Subject: Robot arm that plays Go

Hello,

We build learning products for a large electronics brand. We want to offer it a tabletop robot arm that plays Go with real stones against a child or an adult at home. Volume is 20,000 a year. The brand reopens the price every year, so we need 180 euros ex works, with room to give 3% a year after that.

The board is plain wood without electronics, so the robot has to find out for itself what was played. It has 19 by 19 lines at 20 mm, the first 15 mm from its rear edge, and its surface is 12 mm above the table. It hooks onto two 7 mm pegs on the robot, 106 mm apart and 5.5 mm in from that edge; we can mill its underside to suit. On each side stands a bowl 35 mm high, its middle 280 mm from the board's centre line and 125 mm in front of the rear edge. Stones gather within 30 mm of that middle, on a floor 10 mm above the table. They are 19 mm across, 6 mm thick, weigh 4 g and contain iron.

A stone should land within 1 mm of its point, and a move should take at most 8 s. Captured stones are cleared five at a time. The robot talks, listens and shows a face on a screen of at least 5 inches.

Apart from the arm it must fit in 200 mm width, 270 mm depth and 400 mm height. It may weigh 3.7 kg. People will lift it by the top. With the board removed it must stand on a 10 degree slope, wherever the arm is.

Children will grab it. The arm may press with 40 N at most, must survive a 20 N sideways pull at its end, and may leave no gap over 5 mm where it enters the body. No cable may show except the supply: our 12 V, 3 A adapter (36 W), 5.5 x 2.5 mm plug. IEC 62368-1 applies.

Regards

## Design

**What the board and bowls ask of the arm**

The body stands behind the board, so the arm works from one edge. I put the shoulder axis 74.5 mm behind the board's rear edge and 30 mm left of the middle. The far right corner point is then √(210² + 449.5²) = 496 mm away, and the nearest point 90 mm. The lowest part of the travelling arm must clear a 35 mm bowl. The magnet or gripper must come down to a lone stone whose top is at 10 + 6 = 16 mm.

**A level arm, not a gantry or a lifting arm**

A gantry would need a beam over 600 mm long to serve both bowls, and the body may be 200 mm wide. An arm with horizontal hinges would fit, but it has to hold itself up. The forearm with picker and stones, about 0.34 kg at 0.42 m, alone takes 0.34 × 9.81 × 0.42 = 1.4 N m all the time. With two upright hinges gravity turns nothing, so the motors stay small and there are no brakes.

The links are 278 and 221 mm, 499.6 mm when straight. At 165 degrees of fold the arm reaches in to 87 mm. Two links of 250 mm would reach in to 65 mm, which nobody needs; the shorter forearm is easier on the elbow. The forearm is cranked so that it folds alongside the upper arm at nearly the same height.

**Driving two hinges at this price**

Precision reducers do not fit a 180 euro product. Each joint gets a stock 12 V brushless gear motor and a toothed belt, and a magnetic encoder at the joint itself reads the true angle.

- Shoulder: reaching 90°/s in 0.25 s with about 0.075 kg m² takes 0.47 N m. The motor gives 0.25 × 72/20 = 0.9 N m; we rate the joint at 0.6 and limit its peak to 1.5.
- Elbow: reaching 120°/s in 0.25 s with about 0.01 kg m² takes 0.08 N m. The motor gives 0.12 × 48/16 = 0.36 N m; rated 0.25, peak 0.7.

The elbow motor could sit at the elbow, but its 105 g would then swing at 278 mm and weigh on the tipping side. It stands over the shoulder instead, inside the body, and a 6 mm belt runs through the upper arm.

The shoulder turns in two 25 x 37 x 7 bearings 35 mm apart, the elbow in two 20 x 27 x 4 bearings 15 mm apart. Wave washers preload both pairs, since play here is magnified at the nozzle.

**Five stones in the hand**

Fetching captured stones singly would take five trips. A six-station wheel with five pockets and one open station turns under the forearm. The stations lie on a 22.5 mm radius, which also spaces them 22.5 mm apart, enough for 19.5 mm pockets with walls between. The magnet lifts a stone through the open station, a cone centres it, the wheel brings a pocket under it, and the magnet lets go.

The stones contain iron, so a 3 N electromagnet replaces suction and its pump; a stone weighs 0.04 N. It rides on a plunger with a 40 mm stroke, from 54 down to 14 mm above the table, and gives 3 mm on a spring. The 18-tooth, module 0.5 pinion at 200 rpm moves it at 94 mm/s unloaded, and 0.015 N m gives 3.3 N. The wheel's underside passes at 40.3 mm, 5.3 above the bowls.

**Seeing past its own head**

A camera on the arm would see the whole board only by stopping to look. A fixed one goes in the tip of a mast that rises behind the head; it sits 344 mm high and looks down, 19 degrees forward. The mast is a bent steel tube inside two ABS halves, with the lead between tube and shell. The 5.5 inch screen sits behind a smoked visor. By estimate the visor hides the table up to about 2.5 mm short of the board; that needs a test. A second camera in the chest watches the player.

**Hands in the works**

A black drum of 44 mm radius turns with the arm and fills its slot. Silicone sleeves on cast pins end the travel of both joints. A 20 N pull at the nozzle puts 20 × 499.6 / 30 = 333 N on the shoulder's 8 mm pin, about 28 MPa in bending. At the elbow it puts 20 × 221 / 19.3 = 229 N on a 4.5 mm pin, about 64 MPa. Die-cast A380 yields at about 160 MPa, so it bears both. The elbow's pin meets an acetal lug on the pulley, whose web then takes about 13 MPa in shear.

**What each family is made of**

At 20,000 a year moulds and dies pay. Frame and both link beams are die-cast A380, because bearing seats, stop pins and screw posts come in one piece, and machining is left to seats, spigots and holes. Shells are ABS of 2 and 2.5 mm with drafted walls and stepped seams. Windows, button, visor, guard and wheel are polycarbonate. Spine and head bracket are blanked and bent from 2 mm galvanised steel, the motors' plates blanked from 1.5 mm. The 2 mm steel base plate is also the lowest weight: 29,400 mm² × 2 mm × 7.85 g/cm³ = 0.46 kg. A ballast plate of the same thickness lies on its right side, in the hollow under the torso: 5,730 mm² × 2 mm × 7.85 g/cm³ = 0.09 kg. The large pulleys, pinion and plunger are acetal. The shafts are turned steel.

Motors, belts, bearings, encoders, cameras, screen, loudspeaker and computer module are catalogue parts.

**One harness through two turning joints**

Running every lead back to the body would fill the joints, so a small board in the forearm drives lift, wheel and magnet. Only four cores, supply and serial bus, run along the arm; the elbow motor's own cable ends above the shoulder. The four cores come down the shoulder's axis from above and pass through the elbow's 14 mm bore, with 200 mm free to twist at each joint. All supply peaks together come to 0.7 + 0.4 + 0.5 + 1.2 = 2.8 A, behind a 3 A fuse.

**Building and opening it**

Picker, forearm and upper arm are built on the bench. The ballast plate is bonded to the base plate before the foot covers it. The shoulder goes on base plate and foot, then the arm, drum, sheet-metal spine with its boards, torso shells, head and mast. Once the mast is lifted out, the torso's back comes off with screws from behind. The elbow belt is tensioned through two holes in the drum.

**Check against the brief**

- Reach: met, with 3.5 mm to spare at the far corner, 1.9 of them before the switch-off described under 40 N, and 3 mm at the nearest point. The board cannot grow.
- Bowls: met; a lone stone needs 38 of the 40 mm stroke.
- Board pegs: met, 7 mm and 106 mm apart.
- Within 1 mm: to be tested. Plunger play gives at most 0.1/10.9 × 44 = 0.40 mm, at full stroke, the cone 0.2 and encoder steps about 0.28. That leaves almost nothing for calibration.
- 8 s a move: to be tested. At rated speeds three swings of 1.5 s, four strokes of 0.5 s and ramps make about 7.2 s, which leaves 0.8 s for settling and for the magnet.
- Five stones: met, in five 19.5 mm pockets.
- Finding out what was played: to be tested. The mast camera must tell black, white and empty apart on all 361 points.
- Talking, listening, face: met; loudspeaker, microphone and 5.5 inch screen.
- Size: met, 169 wide, 237 deep, 355 high.
- Mass: to be weighed, 3.46 kg by the volumes drawn. The remaining 0.24 kg must cover the leads, the small parts on the boards and errors in that estimate.
- Lifting by the top: to be tested. With the arm stretched forward the lifted robot hangs tilted by about 18 degrees. The 24 N below the spine's cable window then pull 128 mm away from it, and I count them double for a jerk. If the torso's shells carry nothing, that puts 2 × 24 × 128 / 33.3 = 184 MPa in the spine; the head bracket gets about 87 MPa. Both are therefore of 2 mm S250GD, which yields at 250 MPa. At 1.5 mm the spine would get 328 MPa.
- 10 degree slope: to be tested. To the side, the worst case is the arm straight out to the left with the wheel full. About the middles of the left feet the robot then holds with 256 kg mm, the arm's mass counted at the shoulder, and the arm's reach takes 181 of them. Mass times height is 335 kg mm, so it tips at atan((256 − 181) / 335) = 12.6 degrees, and at about 15 if it tips about the feet's edges. Without the ballast plate the first figure would be 11, too little on estimated masses. The plate lies on the right, where it counts most against that, because every lift must carry it too. Backward it is worse. The straight arm can swing to 27 degrees from straight back, where it takes 181 × cos 27° = 161 kg mm. The robot's weight, the arm's again counted at the shoulder, lies by estimate 64 mm in front of the rear feet's middles and holds with 3.46 × 64 = 221, so it tips at atan((221 − 161) / 335), about 10 degrees, with nothing to spare. The two rear feet must therefore move 7 mm back, to 50 mm on each side of the middle, where the base plate's rear edge is still straight. That adds 3.46 × 7 = 24 kg mm and gives about 14 degrees.
- 40 N: to be tested. At the slot's end the peak torque gives 1.5 / 0.0458 = 33 N. A nearly straight arm acts as a toggle, though. At 495 mm of reach the elbow lies only 34 mm off the line from shoulder to nozzle, and the peak torques would push outward with (0.7 + 1.5 × 219 / 495) / 0.034 = 40 N, further out with more. So beyond 480 mm the controller must limit both joints to their rated torque, and beyond 498 mm it must switch the drives off until the arm is pushed back; neither is in the model yet. That would leave (0.25 + 0.6 × 219 / 498) / 0.020 = 26 N.
- 20 N pull: met at the cast pins of both joints; the elbow's acetal pulley, with its lug and the bore on the shaft's flats, is to be tested.
- Gap under 5 mm: met, under 4 mm round the drum.
- No cables showing: met. The guard is moulded in opaque purple polycarbonate, since a clear one would show about 2 mm of the lift motor's leads; all others are hidden. The stones still show through the wheel.
- Adapter: to be measured, 2.8 of 3 A by estimated peaks. If they come out higher, the controller must keep the drives' peaks apart.
- IEC 62368-1: to be tested.
- 180 euros: not costed. Stock gear motors with belts, moulded shells and stamped brackets serve it, but all pieces and the assembly must still be priced, and the 3% a year found.

Three trade-offs remain. There is no emergency stop; the power button and the current limit cut the drives. The nozzle sags an estimated 1.5 mm at full reach, which the magnet's spring takes up. Only gearbox friction holds the plunger up without power.

The model that follows still lacks the move of the rear feet and the controller's two limits asked for above. These, the costing and the open tests all come before release.

design.py (build123d, millimetres) builds the pieces and their assembly, and ends with product, the parts list, where each made piece names the folder of its shop programs. Its other words: bodies: what moves as one, the first standing still; joins: how the copies of a body hold; joints: a tree, each at 0 in the pose drawn; after: joints that move first; stops: copies that meet at the end of a range; couples: gears, screws, belts and cables; springs: their two ends; cables: drawn only; order: each copy with the way it comes from, and how far; show: about six seconds of the product at work; yearly: how many are made in a year; spec: the ratings, loads, sizes and flows of such a product; drives: what moves each axis; tools: tool points with their payload. Part 1 of 4:

FILE: design.py
"""Desktop Go robot: a level two-link arm with a magnetic picker, under a screen head and a camera mast."""

import functools
import math

from build123d import *


# ---- Axes. The arm's pieces are drawn about their own joint axis, with heights above the table.
SHOULDER = (-30, 0)
ELBOW = (278, 10)  # along and across the upper arm
WRIST = (197, -47)  # the stone wheel's axis, along and across the forearm
NOZZLE = 22.5  # from the wheel's axis; also the radius of the wheel's stations
ARM_TURN, FORE_TURN, PICKER_TURN = -121, 135, 21  # each against the link before
SHOULDER_RANGE = (-122, 58)  # 180 degrees, from folded back to the right end of the slot
ELBOW_RANGE = (-123, 42)  # from straight to 165 degrees
STROKE, GIVE = 40, 3  # lift, and the magnet's sprung overtravel

# ---- Moulding and casting
WALL, COVER, PANE = 2.5, 2, 1  # torso, foot and head; arm and mast; windows
DRAFT, LEAST_DRAFT = 1, 0.6
SHUT_OFF = 3  # draft of an opening's edge, where the halves of the mould shut on each other
RIB_ROOT = 0.5  # radius at the roots of ribs; between two walls it is half the wall
CAST_OUT, CAST_IN = 1.5, 3  # draft of die-cast outside and inside walls
LIP = 2  # height of the step that locates one shell in the other
PILOT, SMALL_PILOT = 2.3, 1.8  # for screws of 2.9 and 2.2 that form their thread
BOSS, SMALL_BOSS = 6, 4.6
CLEAR = 3.4  # M3 and 2.9 screws pass
WELL = 6.2  # their heads pass
THREAD = {1.6: 0.35, 3: 0.5, 4: 0.7, 12: 1}  # pitches

# ---- Foot
WIDTH, CORNER = 164, 32  # foot and torso
FOOT_Y, TONGUE_CORNER = (-103, 94), 36
FOOT_RIM, TONGUE = 3, 7.5
PLATE_Z, PLATE_INSET = (3, 5), 2.8  # steel base plate, on rubber feet
BALLAST, BALLAST_H = (12, 66, -40, 74, 14), 2  # the plate on top of it: sides, corners and thickness; on the right, as the arm tips the robot to the left
BLEND = (78, -62, 90)  # where the foot starts to rise: half width, front, back
WAIST, WAIST_CORNER = (61, -27, 71), 11  # the torso's opening round the foot's collar; it narrows both ways from the seam
PEG_X, PEG_Y, PEG_D, PEG_TOP = 53, -80, 7, 11
RIB_X, RIB_Y, RIB_SIZE, RIB_TOP = 53, -72.5, (29, 4), 10
MID_RIB_Y, MID_RIB = -95.5, (6, 10)
FOOT_SCREWS = [(side * x, y) for side in (-1, 1) for x, y in ((54, -21), (52, 65))]
PADS = [(side * x, y) for side in (-1, 1) for x, y in ((71, -77), (73, 50), (66, 78))]  # at the plate's edge, against tipping; the rear pair must still move to (50, 85)

# ---- Torso; front and back meet at y = 0
TORSO_FRONT, TORSO_BACK = -48, 92
TORSO_Z, TOP_EDGE, BOTTOM_EDGE = (18, 163), 30, 18
SLOT_Z, SLOT_CORNER, SLOT_EDGE = (69.3, 99.7), 3, 1.5
SLOT_MOUTH, SLOT_END = (21, TORSO_FRONT), (11, -21.5)  # the slot's right wall
SLOT_BACK = (-25, 45.5)  # its wall in the back shell
SLOT_HOLE = 40  # radius of the opening in its floor and ceiling, under the drum
WINDOW_Y, WINDOW_Z, WINDOW, WINDOW_TILT = -44.8, 142.5, (17, 10), 20
CAMERA_Y, CAMERA_SCREW = -35.5, 9
BUTTON_AT, BEZEL_D, BUTTON_D, DISH_D = (45, 85), 24, 11, 28
BEZEL_Y, BUTTON_TRAVEL, BUTTON_PLAY = -47.5, 0.25, 0.4
BEZEL_BACK, BEZEL_GATE = 4.5 - BUTTON_PLAY, (8.3, 0)  # the bezel's back face, and the pad on it that takes the gate
SWITCH_Y, SWITCH_SCREW = BEZEL_Y + 10.7, 18
JACK_AT, MIC_AT = (-42, 53), (-40, 122)
ANTENNA, ANTENNA_AT = (40, 10, 0.5), (32, 118)  # y and z on the left wall, away from metal
VENTS, VENT_AT, VENT = (8, 3), (5, 90), (2, 20)
COLUMN_R, COLUMN_Z = 18, (24, 150)  # the bulge of the back in which the mast stands

# ---- Frame and spine
DECK = (30, 33)
DECK_PLAN = [(-65, -28, 3), (65, -28, 3), (60, 58, 8), (70, 84, -10), (49, 116, 13), (28, 88, -10), (-30, 70, 8), (-60, 50, 8)]
LEGS = [(-48, 38), (21, -19), (42, 56), (-30, 58)]
LUG_Z, FRONT_LUG_X, FRONT_LUG_Y = 41, 62, (-31, -27)
BACK_LUG_X, BACK_LUG_Y = -28, (73, 78)
SOCKET_Z, MAST_SCREW_Z, MAST_LOCK_Z, MAST_SCREW_Y = (34, 60), 48, 56, 127.5
DECK_RIBS = [((-36, 33), (-39, 51)), ((-20, 18), (4, 54)), ((49, 84), (49, 108))]
SHEET, BEND, SHEET_CORNER = 2, 2, 3  # thickness, inside radius and corners of spine and head bracket, which carry the robot when it is lifted
MOTOR_SHEET = 1.5  # the motors' plates
SPINE_Y, SHELF_Z, SHELF_Y, SHELF_HALF = 62, 151.5, -29.5, 34
SPINE_X, SPINE_FOOT_Y, FLANGE_Z = (-21, 59), 79, 133
SPINE_FRONT = [(SPINE_X[0], 106), (-SHELF_HALF, 120), (SHELF_HALF, 142), (SPINE_X[1], 135)]  # corners of its left and right edge
SPINE_SCREWS = [(-4, 72), (42, 72)]
TOP_SCREW_X, TOP_SCREW_Z = 24, 139.5
SPINE_WINDOW, SPINE_WINDOW_Z = (30, 8), 46
SHELF_WINDOW, SHELF_WINDOW_Y = (26, 50), 22
STANDOFF = 6
HARNESS_D, HARNESS_CLIP = 2.6, (-24, 46)  # the arm's harness, and its clip under the shelf

# ---- Boards. Sockets and holes are measured from each board's middle.
PCB = 1.6
BOARD_X = 19
MOTION_Z, MOTION, MOTION_HOLES = 91, (76, 82), (68, 58)
MAIN_Z, MAIN, MAIN_HOLES = 91, (76, 82), (68, 74)
MODULE_AT, MODULE = (8, 0), (40, 40, 3)
SINK, SINK_FINS = (56, 46, 14), 9
WRIST_BOARD_AT, WRIST_BOARD, WRIST_HOLES = (103, -40, 79), (92, 24), [(-42, 0), (42, 0)]
SWITCH_BOARD = (18, 44)
MOTION_SOCKETS = {"inlet": (-22.3, -36.5), "main": (-4, -31), "arm": (0, 37), "shoulder": (14, 30), "elbow": (-14, 30), "encoder": (32, -12), "button": (32, 6)}
MAIN_SOCKETS = {"motion": (0, -31), "screen": (8, 35), "mast camera": (-25, 10), "chest camera": (-25, -10), "speaker": (-22, 34), "microphone": (24, 27), "antenna": (21, -27)}
WRIST_SOCKETS = {"arm": (-34, 6), "encoder": (-34, -6.5), "lift": (20, -8), "wheel": (32, 8), "magnet": (32, -8), "sensors": (20, 8)}
SWITCH_SOCKET = (0, -10)

# ---- Head and mast
HEAD_Z, HEAD_HALF = 228, (84.5, 63)
HEAD_SEAM, VISOR_Y, HEAD_BACK = 14, -54, 70
HEAD_FULL, VISOR_FULL, BACK_FULL = 0.85, 0.94, 0.77  # how far each curve's handles reach toward its corner
NECK, NECK_Y, NECK_TOP, NECK_SCREW, NECK_CORNER = (60, 48), 6, 178, 21.5, 10
THROAT = (NECK[0] / 2 + 1.2, NECK_Y - NECK[1] / 2 - 0.2, NECK_Y + NECK[1] / 2 + 0.2)  # the torso's opening round the neck: half width at the seam, front, back
BRACKET_Y, BRACKET_TOP, BRACKET_HALF = (-16, 44), 262, 35
HEAD_SCREWS = [(x, HEAD_Z + z) for x in (-28, 28) for z in (-27, 27)]
SCREEN, SCREEN_Y = (130, 74, 4), -28  # 5.5 inch module; y of its back
SPEAKER_D, SPEAKER_Y = 40, 65
MAST_AT, MAST_D = (49, 116), 23
MAST_FOOT, MAST_KNEE, MAST_BEND, MAST_RISE, MAST_REACH = 146, 288.5, 45, 19, 170
MAST_RIBS = ((148, 200, 250), (130, 85, 36))  # heights, and distances from the tip
CORE_D, CORE_WALL, CORE_SHORT = 12, 1, 30
MAST_LEAD = 7.7  # from the mast's middle to the camera's lead, which lies between core and shell
EYE_BACK, EYE_D, EYE_SEAT = 0, 9, 9.5  # the camera's window, under the tip's centre, from where it sees the whole board past the visor
EYE_BODY, EYE_Z, EYE_LENS = 8.5, (-2, 5, 9), 6  # the camera: its square body; its back, front and the lens's end

# ---- Arm covers
ARM_HALF, ARM_Z, SEAM = 20, (71, 98), 76
ARM_START, ARM_EDGE, EDGE = 38, 5, 4
ELBOW_R, ELBOW_BLEND, ELBOW_GAP = 30, (234.9, 26), 1.3
SEAT_Z, LID = (49, 70), 1.5  # the forearm's end under the elbow, and its lid's thickness
RAMP = [(40, SEAT_Z[0], 40), (80, ARM_Z[0], -40)]  # corners and radii of its rising underside
BAR_Y, WRIST_R = -40, 29
HORNS, HORN_STEP = [(30.4, -18.9, 4.5), (-0.2, -35.9, 4.5)], 41
CRANK_OUT, CRANK_IN, WRIST_BLEND = (27.9, -35, 25), (43.9, -5, -14), (167.5, -66, -6)
CAP, CAP_Z, CAP_BLEND = (39.5, 26.5), (101, 105.5), 2
DRUM_R, DRUM_Z, DRUM_SEAM = 44, (70, 99.2), 46  # the last is the direction of the groove in its wall
UPPER_SCREWS = [(x, -0.4) for x in (70, 145, 220)]  # between the belt's runs
FORE_SCREWS = [(38, -41), (157, -40)]
CUP_Z = (73.8, 75.5, 77.5)  # under the screw's head, under the beam's cup, on top of it

# ---- Beams and joints
WEB, RIM_TOP, ROOT_R, HUB_TOP = (73.5, 75.5), 86, 35, 77.5
BEAM_INSET, BEAM_TOP, TRUSS_TOP = 4.2, 93, 80.3
TRUSS_Y, TRUSS_X = 14.3, range(45, 246, 25)  # diagonal ribs keep the upper beam from twisting
GRIPS = [(70, -10), (120, -10)]  # short walls wedge the harness against the rim
FENCES = [(170, -8.3), (220, -8.3)]  # from there it is free to twist; these only keep it off the belt
FORE_HUB, HARNESS_WAY = (51.5, 55, 56.2), -45  # underside, the flange's seat, its rim; the direction of the harness
BELT_W, BELT_PITCH, BELT_BACK, BELT_LAND = 6, 2, 0.376, 0.254  # GT2
BELT_GROOVE = (0.75, 1.3, 1.12, 0.5)  # the GT2 pulley's groove: depth, width at the mouth and at the bottom, corner radius
SHOULDER_TEETH, ELBOW_TEETH = (72, 20), (48, 16)
SHOULDER_BEARING, ELBOW_BEARING = (25, 37, 7), (20, 27, 4)  # 6805, 6704
IDLER = (4, 13, 8)  # a roller, wider than the belt and larger than the motor's pulley
SHOULDER_SEATS, ELBOW_SEATS = (25.5, 60.5), (60.2, 75.2)  # undersides of the bearings
SEAT_FIT, BOND_GAP = 0.02, 0.025  # a lower bearing's seat is so much tighter than its ring, N7; what is bonded has so much play
TOWER_Z, HOUSING_Z = (24, 67.5), (59, 79.2)
SHOULDER_BELT_Z, ELBOW_BELT_Z = 18, 84.3
SHOULDER_MOTOR, ELBOW_MOTOR, IDLER_AT = (42.1, 0), (-22.8, 0), (254.5, 11.3)
ELBOW_PLATE_Z, MOTOR_SLOT = 90.5, 22
BELT_FLANGE, SUNK = (19.3, 33, 0.5), 0.7  # on top of the elbow's pulley; depth of the elbow screws' heads
DRUM_SCREWS = [(12, -25), (12, 25)]
SHOULDER_BOLTS = [(x, y) for x in (-7.5, 7.5) for y in (-13, 13)]
ELBOW_BOLTS = [(13.2, 0), (0, 13.2), (-13.2, 0), (0, -13.2)]
SHOULDER_RING, ELBOW_RING = (36, 44, 69), (31, 38, 61)  # encoder rings: bore, outside, height of the underside
RING_H = 3
SHOULDER_WASHER, ELBOW_WASHER = (25.3, 30, 0.4, 1.2), (20.3, 23, 0.4, 0.9)  # wave washers: bore, outside, thickness, fitted height
CLIP_ROOM = 0.15  # between a circlip and what it retains, so that it always enters its groove
# Shafts are drawn from the flange's seating face, along +z. Each pair is a diameter and a height: flange, collar, pilot,
# the encoder ring's seat, the pulley's knurled seat, the circlip's groove
SHOULDER_SHAFT = dict(d=25, bore=18, flange=(38, 4.5), collar=(27, 6), pilot=(22, 2.5), ring=(SHOULDER_RING[0], WEB[0] - SHOULDER_RING[2] - RING_H),
                      hub=(24, WEB[0] - SHOULDER_SEATS[0] + SHOULDER_WASHER[3]), flats=22, groove=(22.9, 59 + CLIP_ROOM), length=62.2, bolts=SHOULDER_BOLTS)
ELBOW_SHAFT = dict(d=20, bore=14, flange=(33, 3.5), collar=(22, 5.2), pilot=None, ring=None,
                   hub=(19, HOUSING_Z[1] - FORE_HUB[1] + ELBOW_WASHER[3]), flats=17, groove=(18, 33.3 + CLIP_ROOM), length=36.2, bolts=ELBOW_BOLTS)
PULLEY_PRESS = 0.08  # the pulleys' bores are so much tighter than seat and flats
# Stops, 2 degrees beyond each range: their radius and directions, and the diameter of the pin that wears the buffer
SHOULDER_STOPS, ELBOW_STOPS = (30, (100.5, -46.5), 8), (19.3, (123.5, -114.5), 4.5)
STOP_Z = (66.5, 72)  # tip of the shoulder's pin, top of its two posts
READER_GAP, READER_TRACK = 0.2, 4  # air between a reader's face and its ring; height of the ring's underside over the reader's seat
SHOULDER_READER = (SHOULDER_RING[1] / 2 + READER_GAP, 30, SHOULDER_RING[2] - READER_TRACK)  # radius of its face, direction, height of its seat
ELBOW_READER = (ELBOW_RING[1] / 2 + READER_GAP, -72, ELBOW_RING[2] - READER_TRACK)
READER_EAR, READER_PEG = 12, (2, 4, 2.5)  # its screw behind the face; its two pegs: diameter, distance from the screw, length
# Large pulleys, from the face on the wave washer: heights of hub, flange and teeth; the cored ring; the stop lug's radii, half angle, reach and the depth of its web
SHOULDER_PULLEY = dict(teeth=SHOULDER_TEETH[0], shaft=SHOULDER_SHAFT, z=(0.8, 2.3, 9.8), cored=(15.1, 19.8), lug=None)
ELBOW_PULLEY = dict(teeth=ELBOW_TEETH[0], shaft=ELBOW_SHAFT, z=(0, 1, 7.7), cored=(11.6, 12.9), lug=(16.6, 21.8, 25, 3.4, 0.5))
# Gear motors: gearbox and can (diameter, length), centring boss, bolt circle, shaft (diameter, length); their pulleys' hubs
SHOULDER_DRIVE = dict(gearbox=(32, 26), can=(36, 34), boss=17, bolts=26, shaft=(6, 21), hub=(16, 7), teeth=SHOULDER_TEETH[1])
ELBOW_DRIVE = dict(gearbox=(28, 17), can=(28, 21), boss=14, bolts=22, shaft=(5, 17.5), hub=(13, 6), teeth=ELBOW_TEETH[1])
TENSION = 1.5  # a motor slides so far each way

# ---- Picker; x points from the wheel's axis to the nozzle
GUARD_Z, GUARD_R, GUARD_WALL = (48.5, 76), (33, 35), 1.5  # its floor is the lid of the wheel's pockets
WHEEL_Z, WHEEL_R, WHEEL_WALL, WHEEL_ROUND = (40.3, 46.5), (33, 33.8), 1.2, 0.8
STONE, STONE_PLAY, STATIONS = (19, 6), 1.4, 6  # for a grid of 20; the play is that of the open station
POCKET_D, FUNNEL = 19.5, 2  # the pockets' walls stand 2 above a stone's rim; a funnel leads into the open station
CONE_D, CONE_Z = (22.8, 19.4), (50.8, 53.7)  # the guard's cone centres a rising stone: mouth and throat; heights of throat and collar
HUB_D, HUB_Z, HUB_CLIP = 7, 66.8, (6, 6.8, 3)  # the clip's bore, outside and height
INDEX_AT, INDEX_MAGNET = (12, 150), (3, 2)  # radius and direction of the wheel's index, between two pockets
INDEX_SENSOR, INDEX_Z = (4, 10), 51.3  # the Hall switch over it, and the height of its face
CHASSIS_Z, CHASSIS_R, SLEEVE_D, SLEEVE_Z = (68.5, 70.5), 28.5, 19.2, 52.6
LEAD_SLOT, WRIST_PAD = [(-14, -7.3), (-10.5, -10.8)], 77  # the slot passes the lift motor's plug
CHASSIS_SCREWS = [(-3, 15), (-15, 0), (-3, -15)]
GUARD_SCREWS, GUARD_SEAT = [(-9.5, -23), (10, 23), (-23.5, 8)], 56.6
GUIDE_D, GUIDE_STOCK = 15, 0.4  # the sleeve is reamed and the plunger turned; both are moulded with this stock
GUIDE_PLAY, MAGNET_PLAY = 0.1, 0.05  # of the plunger in the sleeve, with room to swell when the magnet warms it; of the magnet in the plunger
PLUNGER_Z, PLUNGER_WALL_Z, PLUNGER_FLAT = (57, 103.5), (74, 76), 6.2
PIN, PIN_AT = (2, 10), (7.35, 60.5)  # ISO 8752, across the plunger's flat: its key and its lower stop
TOP_SENSOR, TOP_SENSOR_AT = (5, 2.5, 4), (8.3, 145, 99)  # from the nozzle's axis: distance, direction, height of its seat
LEAD_WAY, LEAD_LEGS, LEAD_FORK = 208, (3.7, 12.5), (15.7, 73)  # the magnet's lead: direction, the radii of its loop's legs, its grip
MAGNET, MAGNET_Z = (10, 10), 54
MODULE_M, PINION_TEETH, RACK_LINE, PINION_W = 0.5, 18, 6.95, 4
PINION_R = MODULE_M * PINION_TEETH / 2
LIFT_MOTOR = (15, -RACK_LINE - PINION_R, 60.5)  # middle of its front face
MICRO_SCREW, MICRO_DEPTH, MICRO_SHAFT = 4.5, 1.5, 10  # an N20 gearbox: half the distance of its two screws, how far they may enter, its shaft's length
SPRING = dict(wire=0.5, outer=6, active_coils=6, free_length=12, fitted_length=10)

# ---- The power socket (5.5 x 2.5 barrel plug, centre plus) and the microphone, as sold
DC_PANEL_SOCKET_PIN = 2.45  # centre pin
DC_PANEL_SOCKET_MOUTH = 6.3  # opening for the plug
DC_PANEL_SOCKET_FLANGE = 13.8  # flange diameter
DC_PANEL_SOCKET_FLANGE_H = 2  # flange height
DC_PANEL_SOCKET_NECK = 12  # major diameter of the neck's thread
DC_PANEL_SOCKET_FLATS = 11  # across the neck's two flats
DC_PANEL_SOCKET_LEN = 14  # neck length behind the panel's front
DC_PANEL_SOCKET_DEEP = 10  # depth that the plug enters
DC_PANEL_SOCKET_PANEL = 2
DC_PANEL_SOCKET_NUT = 14  # nut, across flats
DC_PANEL_SOCKET_NUT_H = 4.3  # nut height
DC_PANEL_SOCKET_TAGS = [[0, 0], [0, -4], [0, 4]]  # solder tags, as [x, y]: centre pin, sleeve, switch
DC_PANEL_SOCKET_TAG = [2.2, 0.4, 4.5]  # tag: width, thickness, length
ELECTRET_MIC_D = 6  # diameter of the can
ELECTRET_MIC_H = 2.2  # height of the can, without terminals and cloth (0.2)
ELECTRET_MIC_FELT = 4.4  # diameter of the dust cloth
ELECTRET_MIC_PORT = 0.8  # sound hole under the cloth
ELECTRET_MIC_PITCH = 2.2  # between the terminals
ELECTRET_MIC_PAD = 1.3  # solder pad
ELECTRET_MIC_PAD_T = 0.2  # how far the solder stands out behind
ELECTRET_MIC_PIN_D = 0.4  # pin diameter (a capsule without pins: within the solder)
ELECTRET_MIC_PIN_L = 0.2  # how far the pins stand out behind (without pins: the solder's height)


# ======== Helpers
def polar(r, angle, about=(0, 0)):
    return about[0] + r * math.cos(math.radians(angle)), about[1] + r * math.sin(math.radians(angle))


def along_y(x, z):
    """A place whose z axis runs along the product's y."""
    return Plane((x, 0, z), x_dir=(1, 0, 0), z_dir=(0, 1, 0)).location


def facing_front(x, y, z):
    return Plane((x, y, z), x_dir=(1, 0, 0), z_dir=(0, -1, 0)).location


def facing_back(x, y, z):
    return Plane((x, y, z), x_dir=(-1, 0, 0), z_dir=(0, 1, 0)).location


def corners(size, about=(0, 0)):
    return [(about[0] + i * size[0] / 2, about[1] + j * size[1] / 2) for i in (-1, 1) for j in (-1, 1)]


def wraps(circles):
    """A band laid anticlockwise round circles (x, y, r), hollow where r < 0: the directions of its outward normal as it meets and leaves each."""
    normals = []
    for (x0, y0, r0), (x1, y1, r1) in zip(circles, circles[1:] + circles[:1]):
        normals.append(math.degrees(math.atan2(y1 - y0, x1 - x0) - math.acos((r0 - r1) / math.hypot(x1 - x0, y1 - y0))))
    return [(a, a + ((b - a) % 360 if r > 0 else -((a - b) % 360))) for (_, _, r), a, b in zip(circles, normals[-1:] + normals, normals)]


def contour(circles, inset=0):
    """The face inside that band, with its edge moved in by inset."""
    arcs = [[polar(r - inset, t, (x, y)) for t in (a, (a + b) / 2, b)] for (x, y, r), (a, b) in zip(circles, wraps(circles))]
    edges = [e for arc, after in zip(arcs, arcs[1:] + arcs[:1]) for e in (Edge.make_three_point_arc(*arc), Edge.make_line(arc[2], after[0]))]
    return Face(Wire(edges))


def oblong(x0, x1, y0, y1, r, inset=0):
    return contour([(x0 + r, y0 + r, r), (x1 - r, y0 + r, r), (x1 - r, y1 - r, r), (x0 + r, y1 - r, r)], inset)


def stadium(a, b, r):
    return contour([(*a, r), (*b, r)])


def polygon(*points):
    return Face(Wire.make_polygon(points))


def prism(face, z0, z1, slope=DRAFT, edge=0):
    """The face raised or sunk from z0 to z1, narrowing by its draft; edge rounds the far end."""
    with BuildPart() as part:
        extrude(face if face.normal_at().Z > 0 else -face, amount=abs(z1 - z0), dir=(0, 0, 1), taper=slope)
        if edge:
            fillet(part.faces().sort_by(Axis.Z)[-1].edges(), edge)
    return Pos(0, 0, z0) * (part.solid() if z1 > z0 else part.solid().mirror(Plane.XY))


def turned(*points):
    """A section (radius, z), revolved about z."""
    return Solid.revolve(polygon(*[(r, 0, z) for r, z in points]), 360, Axis.Z)


def peg(d, z0, z1, slope=LEAST_DRAFT):
    """A boss or core pin of diameter d at its tip z1, thicker by its draft at its root z0."""
    return turned((0, z0), (d / 2 + abs(z1 - z0) * math.tan(math.radians(slope)), z0), (d / 2, z1), (0, z1))


def rod(d, z0, z1):
    return peg(d, z0, z1, 0)


def pilot_hole(d, mouth, end):
    """For a screw that forms its thread; it narrows from d at its mouth."""
    return peg(d - 2 * abs(end - mouth) * math.tan(math.radians(LEAST_DRAFT)), mouth, end)


def block(x0, x1, y0, y1, z0, z1):
    return Solid.make_box(x1 - x0, y1 - y0, z1 - z0, Plane((x0, y0, z0)))


def tapped(d, top, depth, drilled=0):
    """A thread down from top; in a blind hole the tap drill goes on to the depth drilled."""
    core = (d - THREAD[d]) / 2
    end = [(core, top - depth), (core, top - drilled), (0, top - drilled - 0.36 * core)] if drilled else [(0, top - depth)]
    return turned((0, top + 1), (d / 2, top + 1), (d / 2, top - depth), *end)


def seat(d, top, floor):
    """A bored seat with its lead-in."""
    return turned((0, floor), (d / 2, floor), (d / 2, top - 0.4), (d / 2 + 0.9, top + 0.5), (0, top + 0.5))


def bearing_bore(bearing, top, floor):
    """The lower ring slides down to a short seat and is pressed only into that; the upper ring is bonded in the wider part."""
    _, d, wide = bearing
    return [seat(d + BOND_GAP, top, floor + wide + 0.5), rod(d - SEAT_FIT, floor, top)]


def peg_hole(top):
    """Reamed for a reader's peg; the drill goes on below."""
    r, end = READER_PEG[0] / 2, top - READER_PEG[2] - 0.5
    return turned((0, top + 1), (r, top + 1), (r, end), (r - 0.05, end), (r - 0.05, end - 1), (0, end - 1.35))


def reader_holes(about, radius, way, _):
    """The places of a reader's screw and of its two pegs."""
    screw = polar(radius + READER_EAR, way, about)
    return screw, [polar(READER_PEG[1], way + side, screw) for side in (-90, 90)]


def rib(a, b, thick, z0, z1, slope=LEAST_DRAFT):
    """A round-ended rib from a to b, as thick as given at its root z0."""
    return prism(stadium(a, b, thick / 2), z0, z1, slope)


def strip(points, x0, x1):
    """Sheet bent along a line of (y, z) corners of its middle, from x0 to x1."""
    with BuildPart() as part:
        with BuildSketch(Plane.YZ.offset(x0)):
            with BuildLine():
                FilletPolyline(*points, radius=BEND + SHEET / 2)
            trace(line_width=SHEET)
        extrude(amount=x1 - x0)
    return part.part


ARM = Pos(*SHOULDER) * Rot(0, 0, ARM_TURN)
FORE = ARM * Pos(*ELBOW) * Rot(0, 0, FORE_TURN)
ON_WRIST = Pos(*WRIST) * Rot(0, 0, PICKER_TURN)
PICKER = FORE * ON_WRIST
FLIP = Rot(180, 0, 0)
ON_WINDOW = Plane((0, WINDOW_Y, WINDOW_Z), x_dir=(1, 0, 0), z_dir=(0, -1, math.tan(math.radians(WINDOW_TILT)))).location
ON_LIFT = Plane(LIFT_MOTOR, x_dir=(0, 0, 1), z_dir=(1, 0, 0)).location
ON_PIN = Plane((NOZZLE, *PIN_AT), x_dir=(0, 1, 0), z_dir=(1, 0, 0)).location
ON_POST = Pos(NOZZLE, 0) * Rot(0, 0, TOP_SENSOR_AT[1] - 90) * Pos(0, TOP_SENSOR_AT[0])  # the top sensor looks along -y
INDEX = polar(*INDEX_AT)


# ======== Outer bodies; inset gives the same body inside a wall of that thickness
def foot_plan(inset=0):
    x, (y0, y1), r = WIDTH / 2, FOOT_Y, TONGUE_CORNER
    return contour([(r - x, y0 + r, r), (x - r, y0 + r, r), (x - CORNER, y1 - CORNER, CORNER), (CORNER - x, y1 - CORNER, CORNER)], inset)


def waist_plan(inset=0):
    (half, front, back), r = WAIST, WAIST_CORNER
    right = [(half - r - abs(y) * math.tan(math.radians(SHUT_OFF)), y, r) for y in (front + r, 0, back - r)]
    return contour(right + [(-x, y, r) for x, y, _ in right[::-1]], inset)


@functools.cache
def pedestal(inset=0):
    """The hollow blend in which the foot rises to the torso."""
    sections, top = [], TORSO_Z[0] - 0.2
    for angle in (12, 26, 40, 54, 68):
        far = (math.sin(math.radians(angle)) - math.sin(math.radians(12))) / (math.sin(math.radians(68)) - math.sin(math.radians(12)))
        high = (math.cos(math.radians(12)) - math.cos(math.radians(angle))) / (math.cos(math.radians(12)) - math.cos(math.radians(68)))
        half, y0, y1, r = (a + (b - a) * far for a, b in zip((*BLEND, CORNER), (WAIST[0] + 1, WAIST[1] - 1, WAIST[2] + 1, WAIST_CORNER + 1)))
        z = TONGUE - 0.1 + (top - TONGUE + 0.1) * high
        sections.append(Pos(0, 0, z - inset * (1 - 0.5 * high)) * oblong(-half, half, y0, y1, r, inset * (0.3 + 0.7 * high)).outer_wire())
    return Solid.make_loft(sections)


def drafted_box(x0, x1, y0, y1, z0, z1, corner, top, bottom):
    """A box that narrows from y0 toward y1, with its far corners and its top and bottom edges rounded."""
    with BuildPart() as box:
        add(block(x0, x1, min(y0, y1), max(y0, y1), z0, z1))
        draft(box.faces().filter_by(Axis.Y, reverse=True), Plane((0, y0, 0), z_dir=(0, y1 - y0, 0)), LEAST_DRAFT)
        fillet(box.edges().filter_by(Axis.Z).filter_by_position(Axis.Y, y1 - 0.1, y1 + 0.1), corner)
        for end, radius in ((-1, top), (0, bottom)):
            fillet([e for e in box.faces().sort_by(Axis.Z)[end].edges() if abs(e.center().Y - y0) > 0.1], radius)
    return box.part


@functools.cache
def torso_half(end, inset=0):
    x, way = WIDTH / 2 - inset, math.copysign(1, end)
    return drafted_box(-x, x, 0, end - way * inset, TORSO_Z[0] + inset, TORSO_Z[1] - inset, CORNER - inset, TOP_EDGE - inset, BOTTOM_EDGE - inset)


def torso_section(inset):
    """The torso at its seam, as a face for along_y(0, 0)."""
    x, (z0, z1), a, b = WIDTH / 2, TORSO_Z, TOP_EDGE, BOTTOM_EDGE
    return contour([(a - x, a - z1, a), (x - a, a - z1, a), (x - b, -b - z0, b), (b - x, -b - z0, b)], inset)


@functools.cache
def column(inset=0):
    (x, y), r = MAST_AT, COLUMN_R - inset
    return drafted_box(x - r - 0.6, x + r + 0.6, 68, y + r, COLUMN_Z[0] + inset, COLUMN_Z[1] - inset, r - 0.5, 4.5 - inset, 4.5 - inset)


def slot_section(end, y, grow=0):
    """The outline of the arm's slot at y, in the front or the back shell."""
    lean, (z0, z1) = math.tan(math.radians(LEAST_DRAFT)), SLOT_Z
    if end < 0:
        rate = (SLOT_MOUTH[0] - SLOT_END[0]) / (SLOT_MOUTH[1] - SLOT_END[1])
        wall = SLOT_END[0] + rate * (y - SLOT_END[1]) + grow * math.hypot(1, rate)
    else:
        wall = SLOT_BACK[0] + grow + lean * (y - SLOT_BACK[1])
    opens = grow + lean * math.copysign(1, end) * y
    return (along_y(0, 0) * Pos(0, 0, y) * oblong(-WIDTH, wall, -z1 - opens, opens - z0, SLOT_CORNER + grow)).outer_wire()


def slot_room(end, grow=0):
    """The slot, opening toward that end."""
    way = math.copysign(1, end)
    return Solid.make_loft([slot_section(end, y, grow) for y in (-way, end + 10 * way)], ruled=True)


def slotted_half(end, inset=0):
    """A half of the torso with the arm's slot, whose mouth is rounded outside and inside."""
    with BuildPart() as half:
        add(torso_half(end, inset))
        add(slot_room(end, inset), mode=Mode.SUBTRACT)
        fillet([edge for edge in half.edges(Select.NEW) if abs(edge.center().Y) > 0.1], inset / 2 or SLOT_EDGE)
    return half.part


def back_body(inset=0):
    """The back half with the mast's column blended into it."""
    with BuildPart() as body:
        add(slotted_half(TORSO_BACK, inset))
        add(column(inset))
        fillet(body.edges(Select.NEW), WALL / 2 + inset)
    return body.part


def torso_openings(end):
    """What is cut from a shell's rim: round the drum, the foot's collar and the neck."""
    low, high, reach = SLOT_Z[0] - 2 * WALL, SLOT_Z[1] + 2 * WALL, SLOT_END[1] if end < 0 else SLOT_BACK[1]
    way, x = math.copysign(1, end), SHOULDER[0]

    def notch(half, y, r):  # half its width at the seam, from where it narrows
        right = [(half - r - way * at * math.tan(math.radians(SHUT_OFF)), at, r) for at in sorted((y - way * r, -way * 2 * r))]
        return contour(right + [(-x, at, r) for x, at, _ in right[::-1]])
    return [prism(stadium(SHOULDER, (x - 1, -way * 10), SLOT_HOLE), low, high, 0),  # its edge leans where it runs out at the seam
            prism(polygon((x - 1, -way * 5), (x + 52, -way * 5), (x + 50, reach), (x, reach)), low, high, 0),
            prism(notch(WAIST[0], WAIST[1 if end < 0 else 2], WAIST_CORNER), TORSO_Z[0] - 5, TORSO_Z[0] + 4.5, 0),
            prism(notch(THROAT[0], THROAT[1 if end < 0 else 2], NECK_CORNER), TORSO_Z[1] - 6, TORSO_Z[1] + 3, 0)]


def head_section(inset=0, size=1):
    """The head's outline, four full arcs, as a wire for along_y(0, HEAD_Z)."""
    a, b, k = (HEAD_HALF[0] - inset) * size, (HEAD_HALF[1] - inset) * size, HEAD_FULL
    quarters = [[(i * a, 0), (i * a, j * k * b), (i * k * a, j * b), (0, j * b)][::i * j] for i, j in ((1, 1), (-1, 1), (-1, -1), (1, -1))]
    return Wire([Edge.make_bezier(*q) for q in quarters])


@functools.cache
def head_half(end, inset=0):
    """The head from its seam to the front or the back, lofted through sections that shrink along a full arc."""
    full, depth = VISOR_FULL if end < HEAD_SEAM else BACK_FULL, end - HEAD_SEAM - math.copysign(inset, end - HEAD_SEAM)
    arc = Edge.make_bezier((1, 0), (0.982, full), (full, 1), (0.12, 1))
    return Solid.make_loft([along_y(0, HEAD_Z) * Pos(0, 0, HEAD_SEAM + depth * p.Y) * head_section(inset, p.X) for p in (arc @ (k / 16) for k in range(17))])


def neck_plan(inset=0):
    return oblong(-NECK[0] / 2, NECK[0] / 2, NECK_Y - NECK[1] / 2, NECK_Y + NECK[1] / 2, NECK_CORNER, inset)


def head_notch():
    """Room for the neck; it narrows both ways from the head's seam."""
    x, y0, y1 = NECK[0] / 2 - 9.8, NECK_Y - NECK[1] / 2 + 9.8, NECK_Y + NECK[1] / 2 - 9.8
    wide = x + (HEAD_SEAM - y0) * math.tan(math.radians(SHUT_OFF))
    plan = contour([(*p, NECK_CORNER) for p in ((-x, y0), (x, y0), (wide, HEAD_SEAM), (x, y1), (-x, y1), (-wide, HEAD_SEAM))])
    return prism(plan, HEAD_Z - HEAD_HALF[1] - 3, NECK_TOP - 1, 0)


def mast_station(back):
    """A place on the mast's forward leg, so far behind the tip's centre: z along the leg, y toward its underside."""
    way = Vector(0, -math.cos(math.radians(MAST_RISE)), math.sin(math.radians(MAST_RISE)))
    return Plane(Vector(0, 0, MAST_KNEE) + way * (MAST_REACH - back), x_dir=(-1, 0, 0), z_dir=way).location


def mast_rod(d, z0, back=0):
    with BuildPart() as part:
        with BuildLine():
            FilletPolyline((0, 0, z0), (0, 0, MAST_KNEE), mast_station(back).position, radius=MAST_BEND)
        with BuildSketch(Plane.XY.offset(z0)):
            Circle(d / 2)
        sweep()
    return part.part


@functools.cache
def mast_body(inset=0):
    r = MAST_D / 2 - inset
    with BuildPart() as body:
        add(mast_rod(2 * r, MAST_FOOT - bool(inset)))
        with Locations(mast_station(0)):
            Sphere(r, arc_size1=0, align=None)
    return body.part


ON_EYE = mast_station(EYE_BACK) * Rot(-90, 0, 0)  # z is the mast camera's line of sight


def eye_cuts():
    """Seat and aperture of the mast's window."""
    return [ON_EYE * rod(EYE_D + 0.2, EYE_SEAT, 13), ON_EYE * rod(6.5, 7, 10)]


def upper_plan(inset=0):
    x, r = ELBOW_BLEND
    return contour([(10, 10 - ARM_HALF, 10), (*ELBOW, ELBOW_R), (x, ARM_HALF + r, -r), (10, ARM_HALF - 10, 10)], inset)


@functools.cache
def upper_body(top, inset=0):
    end, edge = (ARM_Z[1] - inset, ARM_EDGE) if top else (ARM_Z[0] + inset, EDGE)
    return prism(upper_plan(inset), SEAM, end, DRAFT, edge - inset)


def fore_plan(seat, inset=0):
    """The forearm's outline: with the round seat under the elbow, or, higher up, hollowed round the upper arm's end."""
    elbow = [(0, 0, ELBOW_R)] if seat else [HORNS[0], (0, 0, -ELBOW_R - ELBOW_GAP + 0.1), HORNS[1]]
    return contour([*elbow, CRANK_OUT, WRIST_BLEND, (*WRIST, WRIST_R), CRANK_IN], inset)


def cap_plan(inset=0):
    x, y = polar(NOZZLE, PICKER_TURN, WRIST)
    return stadium((x - CAP[0] + CAP[1], y), (x, y), CAP[1] / 2 - inset)


def under_ramp(lift):
    """All that lies below the forearm's underside, raised by lift."""
    (x0, z0, r0), (x1, z1, r1) = RAMP
    shift = math.tan(math.atan2(z1 - z0, x1 - x0) / 2)
    side = contour([(-80, 0, 5), (300, 0, 5), (300, z1 + lift - 5, 5), (x1 - r1 * shift, z1 + r1, lift - r1), (x0 - r0 * shift, z0 + r0, lift - r0), (-80, z0 + lift - 5, 5)])
    return Solid.extrude(Plane.XZ.offset(-80) * side, (0, -200, 0))


@functools.cache
def fore_body(top, inset=0):
    with BuildPart() as body:
        if top:
            add(prism(fore_plan(False, inset - 0.1), SEAT_Z[1] + 0.1, ARM_Z[1] - inset, DRAFT, EDGE - inset))
            add(prism(cap_plan(inset - 0.3), SEAM - 1, CAP_Z[0] + bool(inset), LEAST_DRAFT))
            if not inset:
                fillet([edge for edge in body.edges(Select.NEW) if edge.center().Z > SEAM], CAP_BLEND)
        else:
            add(prism(fore_plan(True, inset), SEAM, SEAT_Z[0] - 1))
            add(under_ramp(inset), mode=Mode.SUBTRACT)
            fillet(body.faces().filter_by(lambda f: f.normal_at().Z < -0.5).edges().filter_by(lambda e: abs((e % 0.5).Y) < 0.9999 or e.length < 5), EDGE - inset)
            add(prism(cap_plan(inset - 0.3), SEAM, ARM_Z[0] + inset, DRAFT, 3 - inset))
    return body.part


# ======== Foot, frame and torso
def make_foot():
    with BuildPart() as foot:
        add(prism(foot_plan(), FOOT_RIM, TONGUE, 2, 2))
        add(pedestal())
        add(prism(waist_plan(0.25), TORSO_Z[0] - 1, TORSO_Z[0] + WALL))  # collar in the torso's opening
        with Locations((-PEG_X, PEG_Y), (PEG_X, PEG_Y)):  # pegs and ribs locate the board
            add(prism(Face(Wire.make_circle(PEG_D / 2)), TONGUE - 0.5, PEG_TOP, 3, 1.5))
        with Locations((-RIB_X, RIB_Y), (RIB_X, RIB_Y)):
            add(prism(oblong(-RIB_SIZE[0] / 2, RIB_SIZE[0] / 2, -RIB_SIZE[1] / 2, RIB_SIZE[1] / 2, 1), TONGUE - 0.5, RIB_TOP, 3, 0.5))
        with Locations((0, MID_RIB_Y)):
            add(prism(oblong(-MID_RIB[0] / 2, MID_RIB[0] / 2, -MID_RIB[1] / 2, MID_RIB[1] / 2, 1), TONGUE - 0.5, TONGUE + 1.5, 3, 0.5))
        add(prism(foot_plan(WALL), FOOT_RIM - 1, PLATE_Z[1]), mode=Mode.SUBTRACT)  # recess for the base plate
        add(pedestal(WALL).split(Plane.XY.offset(TORSO_Z[0] - WALL), Keep.BOTTOM), mode=Mode.SUBTRACT)  # a ledge carries the collar
        add(prism(waist_plan(2.1), TONGUE, TORSO_Z[0] + 4), mode=Mode.SUBTRACT)
        for x in (-1, 1):  # pegs and ribs are cored from below
            add(Pos(x * PEG_X, PEG_Y) * peg(3, FOOT_RIM, PEG_TOP - 2, 2), mode=Mode.SUBTRACT)
            add(rib((x * RIB_X - 12, RIB_Y), (x * RIB_X + 12, RIB_Y), 1.6, FOOT_RIM + 1, RIB_TOP - 2.2, 2), mode=Mode.SUBTRACT)
        with Locations(*FOOT_SCREWS):
            add(peg(BOSS, TORSO_Z[0] + WALL, PLATE_Z[1]))
            add(pilot_hole(PILOT, PLATE_Z[1], TORSO_Z[0] + 0.5), mode=Mode.SUBTRACT)
    return foot.part


def make_base_plate():
    with BuildPart() as plate:
        with BuildSketch(Plane.XY.offset(PLATE_Z[0])):
            add(foot_plan(PLATE_INSET))
            with Locations(*FOOT_SCREWS):
                Circle(CLEAR / 2, mode=Mode.SUBTRACT)
            with Locations(*LEGS):
                Circle(4.5 / 2, mode=Mode.SUBTRACT)
        extrude(amount=PLATE_Z[1] - PLATE_Z[0])
    return plate.part


def make_ballast_plate():
    with BuildPart() as plate:
        with BuildSketch(Plane.XY.offset(PLATE_Z[1])):
            add(oblong(*BALLAST))
            with Locations(*FOOT_SCREWS):  # it clears the foot's bosses and the frame's legs
                Circle(BOSS / 2 + 1, mode=Mode.SUBTRACT)
            with Locations(*LEGS):
                Circle(5, mode=Mode.SUBTRACT)
        extrude(amount=BALLAST_H)
    return plate.part


SHOULDER_MOTOR_SCREWS = [(SHOULDER_MOTOR[0], y) for y in (-MOTOR_SLOT, MOTOR_SLOT)]
SHOULDER_POST, SHOULDER_PEGS = reader_holes(SHOULDER, *SHOULDER_READER)


def motor_way(at, r):
    return stadium((at[0] - TENSION, at[1]), (at[0] + TENSION, at[1]), r)


def frame_casting():
    low, top = TOWER_Z
    with BuildPart() as frame:
        add(prism(contour(DECK_PLAN), *DECK, CAST_IN))
        with Locations(SHOULDER):  # bearing tower
            add(turned((0, low), (22.1, low), (22.3, DECK[0]), (21.3, top), (0, top)))
        with Locations(MAST_AT):
            add(peg(18, DECK[0], SOCKET_Z[1], CAST_OUT))
            reach = MAST_SCREW_Y - MAST_AT[1] + (MAST_SCREW_Z - DECK[0]) * math.tan(math.radians(DRAFT))
            add(prism(oblong(-4, 4, -reach, reach, 1), DECK[0], SOCKET_Z[1]))  # metal for the mast's two screws
        with Locations(*LEGS):
            add(peg(8.5, DECK[0], PLATE_Z[1], CAST_OUT))
        with Locations(*SHOULDER_MOTOR_SCREWS, *SPINE_SCREWS):
            add(peg(6.4, DECK[0], DECK[0] - 3, CAST_IN))
        for angle in SHOULDER_STOPS[1]:  # stop posts, webbed to the tower
            add(rib(*[polar(SHOULDER_STOPS[0] + r, angle, SHOULDER) for r in (-3, 2.5)], 6.4, DECK[0], STOP_Z[1], DRAFT))
            add(rib(*[polar(r, angle, SHOULDER) for r in (21, SHOULDER_STOPS[0])], 4.6, DECK[0], STOP_Z[0] - 1, DRAFT))
        add(rib(*SHOULDER_PEGS, 6.6, DECK[0], SHOULDER_READER[2], DRAFT))  # the reader's post
        add(rib(polar(20, SHOULDER_READER[1], SHOULDER), SHOULDER_POST, 3, DECK[0], SHOULDER_READER[2] - 10, DRAFT))
        for a, b in DECK_RIBS:
            add(rib(a, b, 3, DECK[0], DECK[1] + 10, CAST_OUT))
        for x, (y0, y1) in ((-FRONT_LUG_X, FRONT_LUG_Y), (FRONT_LUG_X, FRONT_LUG_Y), (BACK_LUG_X, BACK_LUG_Y)):  # lugs for the shells
            add(prism(oblong(x - 4.5, x + 4.5, y0 - 0.15, y1 + 0.15, 1.2), DECK[0], LUG_Z + 4.5, DRAFT))
        with Locations(SHOULDER):  # cored, with stock for boring
            add(turned((0, low), (16.7, low), (16.8, SHOULDER_SEATS[0] + 0.4), (17.2, SHOULDER_SEATS[0] + 0.4), (18.2, top), (0, top)), mode=Mode.SUBTRACT)
        with Locations(MAST_AT):
            add(peg(10, SOCKET_Z[1], SOCKET_Z[0] + 0.4, 1.7), mode=Mode.SUBTRACT)
        with Locations(*LEGS):
            add(peg(4.4, DECK[1], PLATE_Z[1] + 11, 2), mode=Mode.SUBTRACT)
            add(peg(2.5, PLATE_Z[1], PLATE_Z[1] + 7.5, 2), mode=Mode.SUBTRACT)
        add(prism(motor_way(SHOULDER_MOTOR, 16.6), DECK[1], DECK[0], CAST_IN), mode=Mode.SUBTRACT)
    return frame.part


def make_frame():
    with BuildPart() as frame:
        add(frame_casting())
        with Locations(SHOULDER):
            add(bearing_bore(SHOULDER_BEARING, TOWER_Z[1], SHOULDER_SEATS[0]), mode=Mode.SUBTRACT)
        with Locations(MAST_AT):
            add(seat(CORE_D + 0.1, SOCKET_Z[1], SOCKET_Z[0]), mode=Mode.SUBTRACT)
        with Locations(*SHOULDER_MOTOR_SCREWS, *SPINE_SCREWS):
            add(tapped(3, DECK[1], 7), mode=Mode.SUBTRACT)
        with Locations(SHOULDER_POST):
            add(tapped(3, SHOULDER_READER[2], 6, 7.5), mode=Mode.SUBTRACT)
        with Locations(*SHOULDER_PEGS):
            add(peg_hole(SHOULDER_READER[2]), mode=Mode.SUBTRACT)
        with Locations(*LEGS):
            add(rod(4, PLATE_Z[1], PLATE_Z[1] + 12), mode=Mode.SUBTRACT)
        with Locations(along_y(-FRONT_LUG_X, LUG_Z), along_y(FRONT_LUG_X, LUG_Z)):
            add(rod(CLEAR, FRONT_LUG_Y[0] - 1, FRONT_LUG_Y[1] + 1), mode=Mode.SUBTRACT)
        with Locations(along_y(BACK_LUG_X, LUG_Z)):
            add(rod(3, BACK_LUG_Y[0] - 1, BACK_LUG_Y[1] + 1), mode=Mode.SUBTRACT)
        with Locations(along_y(MAST_AT[0], MAST_SCREW_Z)):  # the screw that pins the mast
            add(rod(CLEAR, MAST_AT[1], MAST_AT[1] + 12), mode=Mode.SUBTRACT)
            add(rod(3, MAST_AT[1] - 12, MAST_AT[1]), mode=Mode.SUBTRACT)
        with Locations(along_y(MAST_AT[0], MAST_LOCK_Z)):  # the set screw that takes its play
            add(rod(3, MAST_AT[1], MAST_AT[1] + 12), mode=Mode.SUBTRACT)
    return frame.part


SPINE_LINE = [(SPINE_FOOT_Y, DECK[1] + SHEET / 2), (SPINE_Y + SHEET / 2, DECK[1] + SHEET / 2), (SPINE_Y + SHEET / 2, SHELF_Z + SHEET / 2), (SHELF_Y + SHEET / 2, SHELF_Z + SHEET / 2), (SHELF_Y + SHEET / 2, FLANGE_Z)]
MOTION_POSTS, MAIN_POSTS = corners(MOTION_HOLES, (BOARD_X, MOTION_Z)), corners(MAIN_HOLES, (BOARD_X, MAIN_Z))
CLINCH_HOLE, DRIVER_HOLE = 4.2, 9

def make_spine():
    (left, shelf_left, shelf_right, right), top = SPINE_FRONT, SHELF_Z + SHEET
    with BuildPart() as spine:
        add(strip(SPINE_LINE, -SHELF_HALF, SPINE_X[1]))
        with BuildSketch(Plane.XZ):
            Polygon((SPINE_X[0], DECK[1]), (SPINE_X[1], DECK[1]), right, shelf_right, (SHELF_HALF, top), (-SHELF_HALF, top), shelf_left, left, align=None)
        extrude(amount=SPINE_FOOT_Y, both=True, mode=Mode.INTERSECT)
        add(block(SHELF_HALF, SPINE_X[1], SHELF_Y, 0, FLANGE_Z, top), mode=Mode.SUBTRACT)
        fillet(spine.edges().filter_by(lambda e: abs(e.length - SHEET) < 0.01 and (e.center().Y > SPINE_FOOT_Y - 0.1 or SPINE_FRONT[0][1] - 1 < e.center().Z < SHELF_Z - 5)), SHEET_CORNER)
        with BuildSketch(Plane.XZ.offset(-SPINE_Y)):  # standoffs, the back shell's nut, ways for cables and a screwdriver
            with Locations(*MOTION_POSTS, *MAIN_POSTS, (0, TOP_SCREW_Z)):
                Circle(CLINCH_HOLE / 2)
            with Locations((-TOP_SCREW_X, TOP_SCREW_Z), (TOP_SCREW_X, TOP_SCREW_Z)):
                Circle(DRIVER_HOLE / 2)
            with Locations((BOARD_X, SPINE_WINDOW_Z)):
                SlotOverall(*SPINE_WINDOW)
        extrude(amount=-SHEET, mode=Mode.SUBTRACT)
        with Locations(along_y(-TOP_SCREW_X, TOP_SCREW_Z), along_y(TOP_SCREW_X, TOP_SCREW_Z)):
            add(rod(CLEAR, SHELF_Y, SHELF_Y + SHEET), mode=Mode.SUBTRACT)
        with BuildSketch(Plane.XY.offset(SHELF_Z)):
            with Locations((-NECK_SCREW, NECK_Y), (NECK_SCREW, NECK_Y)):
                Circle(CLINCH_HOLE / 2)
            with Locations((0, SHELF_WINDOW_Y)):
                SlotOverall(SHELF_WINDOW[1], SHELF_WINDOW[0], rotation=90)
        extrude(amount=SHEET, mode=Mode.SUBTRACT)
        with Locations(*SPINE_SCREWS):
            add(rod(CLEAR, DECK[1], DECK[1] + SHEET), mode=Mode.SUBTRACT)
    return spine.part


def seam_ring(outside, inside, y0, y1, short):
    """The lip or its rebate; it stops so far short of the slot's walls."""
    ring = along_y(0, 0) * (prism(torso_section(outside), y0, y1, 0) - prism(torso_section(inside), y0, y1, 0))
    return ring - block(-WIDTH, 0, -5, 5, SLOT_Z[0] - WALL - short, SLOT_Z[1] + WALL + short)


def make_torso_front():
    bosses = [(x * FRONT_LUG_X, LUG_Z, FRONT_LUG_Y[0], BOSS, PILOT, 10.5) for x in (-1, 1)]
    bosses += [(x * TOP_SCREW_X, TOP_SCREW_Z, SHELF_Y, BOSS, PILOT, 14.5) for x in (-1, 1)]
    bosses += [(x * CAMERA_SCREW, WINDOW_Z, CAMERA_Y, SMALL_BOSS, SMALL_PILOT, 7) for x in (-1, 1)]
    bosses += [(BUTTON_AT[0], BUTTON_AT[1] + z * SWITCH_SCREW, SWITCH_Y, SMALL_BOSS, SMALL_PILOT, 8) for z in (-1, 1)]
    with BuildPart() as room:
        add(slotted_half(TORSO_FRONT, WALL))
        for x, z, y, d, _, _ in bosses:
            add(along_y(x, z) * peg(d, TORSO_FRONT, y), mode=Mode.SUBTRACT)
        add(along_y(*BUTTON_AT) * peg(BEZEL_D + 3.5, TORSO_FRONT, BEZEL_Y + 3.5), mode=Mode.SUBTRACT)
        fillet(room.edges(Select.NEW), RIB_ROOT)
    with BuildPart() as shell:
        add(slotted_half(TORSO_FRONT))
        add(room.part, mode=Mode.SUBTRACT)
        add(seam_ring(1.25, WALL + 0.1, -LIP - 0.2, 1, 0), mode=Mode.SUBTRACT)
        add(torso_openings(TORSO_FRONT), mode=Mode.SUBTRACT)
        for x, z, y, _, pilot, deep in bosses:
            add(along_y(x, z) * pilot_hole(pilot, y, y - deep), mode=Mode.SUBTRACT)
        with Locations(along_y(*BUTTON_AT)):  # seat of the button's bezel, in a shallow dish
            add(turned((0, TORSO_FRONT), (DISH_D / 2, TORSO_FRONT), (BEZEL_D / 2, BEZEL_Y), (0, BEZEL_Y)), mode=Mode.SUBTRACT)
            add(rod(BEZEL_D + 0.2, TORSO_FRONT - 1, BEZEL_Y + 2), mode=Mode.SUBTRACT)
            add(rod(19.2, BEZEL_Y, BEZEL_Y + 4), mode=Mode.SUBTRACT)
        half = (WINDOW[0] - WINDOW[1]) / 2  # seat and aperture of the chest window
        pocket = along_y(0, WINDOW_Z) * prism(stadium((-half, 0), (half, 0), WINDOW[1] / 2 + 0.2), TORSO_FRONT - 1, WINDOW_Y + 4, 0)
        add(pocket & ON_WINDOW * block(-20, 20, -20, 20, 0, 20), mode=Mode.SUBTRACT)
        add(along_y(0, WINDOW_Z) * rod(7, TORSO_FRONT, CAMERA_Y), mode=Mode.SUBTRACT)
    return shell.part


BACK_WELLS = [(0, TOP_SCREW_Z, SPINE_Y + SHEET), (BACK_LUG_X, LUG_Z, BACK_LUG_Y[1]), (MAST_AT[0], MAST_SCREW_Z, MAST_SCREW_Y)]  # x, z, and y of the floor


def well(x, z, y, grow=0):
    """The well for a screw that is driven from behind."""
    return along_y(x, z) * peg(WELL + 2 * grow, y + 34, y + 2 - min(2, 1.1 * grow))


def mast_hole():
    return Pos(*MAST_AT) * rod(MAST_D + 0.3, COLUMN_Z[1] - 4, COLUMN_Z[1] + 60)


def make_torso_back():
    with BuildPart() as room:
        add(back_body(WALL))
        for place in BACK_WELLS:
            add(well(*place, COVER), mode=Mode.SUBTRACT)
        add(along_y(*MIC_AT) * peg(8.6, TORSO_BACK, TORSO_BACK - WALL - 3), mode=Mode.SUBTRACT)
    with BuildPart() as shell:
        add(back_body())
        add(room.part, mode=Mode.SUBTRACT)
        add(seam_ring(1.4, WALL - 0.1, -LIP, 0, 0.3))
        add(torso_openings(TORSO_BACK), mode=Mode.SUBTRACT)
        add(mast_hole(), mode=Mode.SUBTRACT)
        for x, z, y in BACK_WELLS:
            add([well(x, z, y), along_y(x, z) * rod(CLEAR, y - 1, y + 3)], mode=Mode.SUBTRACT)
        add(along_y(MAST_AT[0], MAST_LOCK_Z) * rod(CLEAR, MAST_SCREW_Y, MAST_AT[1] + COLUMN_R + 1), mode=Mode.SUBTRACT)  # way to the mast's set screw
        with Locations(along_y(*MIC_AT)):  # the microphone's seat and port
            add(rod(6.1, TORSO_BACK - WALL - 3, TORSO_BACK - WALL), mode=Mode.SUBTRACT)
            add(rod(1.5, TORSO_BACK - WALL - 1, TORSO_BACK + 1), mode=Mode.SUBTRACT)
        with BuildSketch(Plane.XZ.offset(-TORSO_BACK)):
            with Locations(JACK_AT):  # M12 barrel socket, with two flats
                Circle(DC_PANEL_SOCKET_NECK / 2 + 0.1)
                Rectangle(DC_PANEL_SOCKET_FLANGE, DC_PANEL_SOCKET_FLATS + 0.2, mode=Mode.INTERSECT)
            with Locations(VENT_AT), GridLocations(VENT[0] + 3, VENT[1] + 3, *VENTS):
                SlotOverall(VENT[1], VENT[0], rotation=90)
        extrude(amount=WALL, mode=Mode.SUBTRACT)
    return shell.part


def make_chest_window():
    with BuildPart() as window:
        with BuildSketch():
            SlotOverall(*WINDOW)
        extrude(amount=PANE)
    return window.part


def make_button_bezel():
    r, bore = BEZEL_D / 2, BUTTON_D / 2 + 0.2
    with BuildPart() as bezel:
        add(turned((r - 1.2, 0), (r, 0), (r, 2), (9.4, 2), (bore + 1.8, BEZEL_BACK), (bore, BEZEL_BACK), (bore, 2.4)))
        add(Pos(*BEZEL_GATE) * peg(1.8, 2, BEZEL_BACK, DRAFT))  # the gate's vestige stands clear of shell and button
    return bezel.part


def make_button():
    r = BUTTON_D / 2
    with BuildPart() as button:
        add(turned((0, 0.2), (r - 0.05, 0.2), (r, 4.5), (r + 1.5, 4.5), (r + 1.5, 5.7), (r - 1.3, 5.7), (r - 1.4, 1.8), (1.3, 1.8), (1.2, 5.7), (0, 5.7)))
        fillet(button.edges().group_by(Axis.Z)[0], 1)
    return button.part


# ======== Head and mast
def make_neck():
    low = SHELF_Z + SHEET
    with BuildPart() as room:
        add(prism(neck_plan(COVER), low, NECK_TOP - COVER, LEAST_DRAFT, COVER / 2))
        with Locations([Pos(0, NECK_Y) * Rot(0, 0, turn) for turn in (0, 180)]):  # two posts, each tied to the wall by a rib
            add([Pos(NECK_SCREW, 0) * peg(6.8, NECK_TOP - 1, low), rib((NECK_SCREW, 0), (NECK[0] / 2, 0), 1.6, NECK_TOP - 1, low + 2)], mode=Mode.SUBTRACT)
        fillet(room.edges(Select.NEW).filter_by_position(Axis.Z, low + 3, NECK_TOP), RIB_ROOT)
    with BuildPart() as neck:
        add(prism(neck_plan(), low, NECK_TOP, LEAST_DRAFT, 1.5 * COVER))
        add(room.part, mode=Mode.SUBTRACT)
        with Locations((-NECK_SCREW, NECK_Y), (NECK_SCREW, NECK_Y)):
            add(peg(CLEAR, low, NECK_TOP), mode=Mode.SUBTRACT)
        add(Pos(0, NECK_Y) * rod(SHELF_WINDOW[0], NECK_TOP - COVER, NECK_TOP), mode=Mode.SUBTRACT)
    return neck.part


BRACKET_LINE = [(BRACKET_Y[0], NECK_TOP + SHEET / 2), (BRACKET_Y[1] + SHEET / 2, NECK_TOP + SHEET / 2), (BRACKET_Y[1] + SHEET / 2, BRACKET_TOP)]
BRACKET_WINDOW = 44


def make_head_bracket():
    with BuildPart() as bracket:
        add(strip(BRACKET_LINE, -BRACKET_HALF, BRACKET_HALF))
        fillet((bracket.edges().group_by(Axis.Y)[0] + bracket.edges().group_by(Axis.Z)[-1]).filter_by(Axis.X, reverse=True), SHEET_CORNER)
        for x, d in ((-NECK_SCREW, CLEAR), (0, SHELF_WINDOW[0]), (NECK_SCREW, CLEAR)):
            add(Pos(x, NECK_Y) * rod(d, NECK_TOP, NECK_TOP + SHEET), mode=Mode.SUBTRACT)
        with BuildSketch(Plane.XZ.offset(-BRACKET_Y[1])):
            with Locations(*HEAD_SCREWS):
                Circle(CLEAR / 2)
            with Locations((0, HEAD_Z)):
                Circle(BRACKET_WINDOW / 2)
        extrude(amount=-SHEET, mode=Mode.SUBTRACT)
    return bracket.part
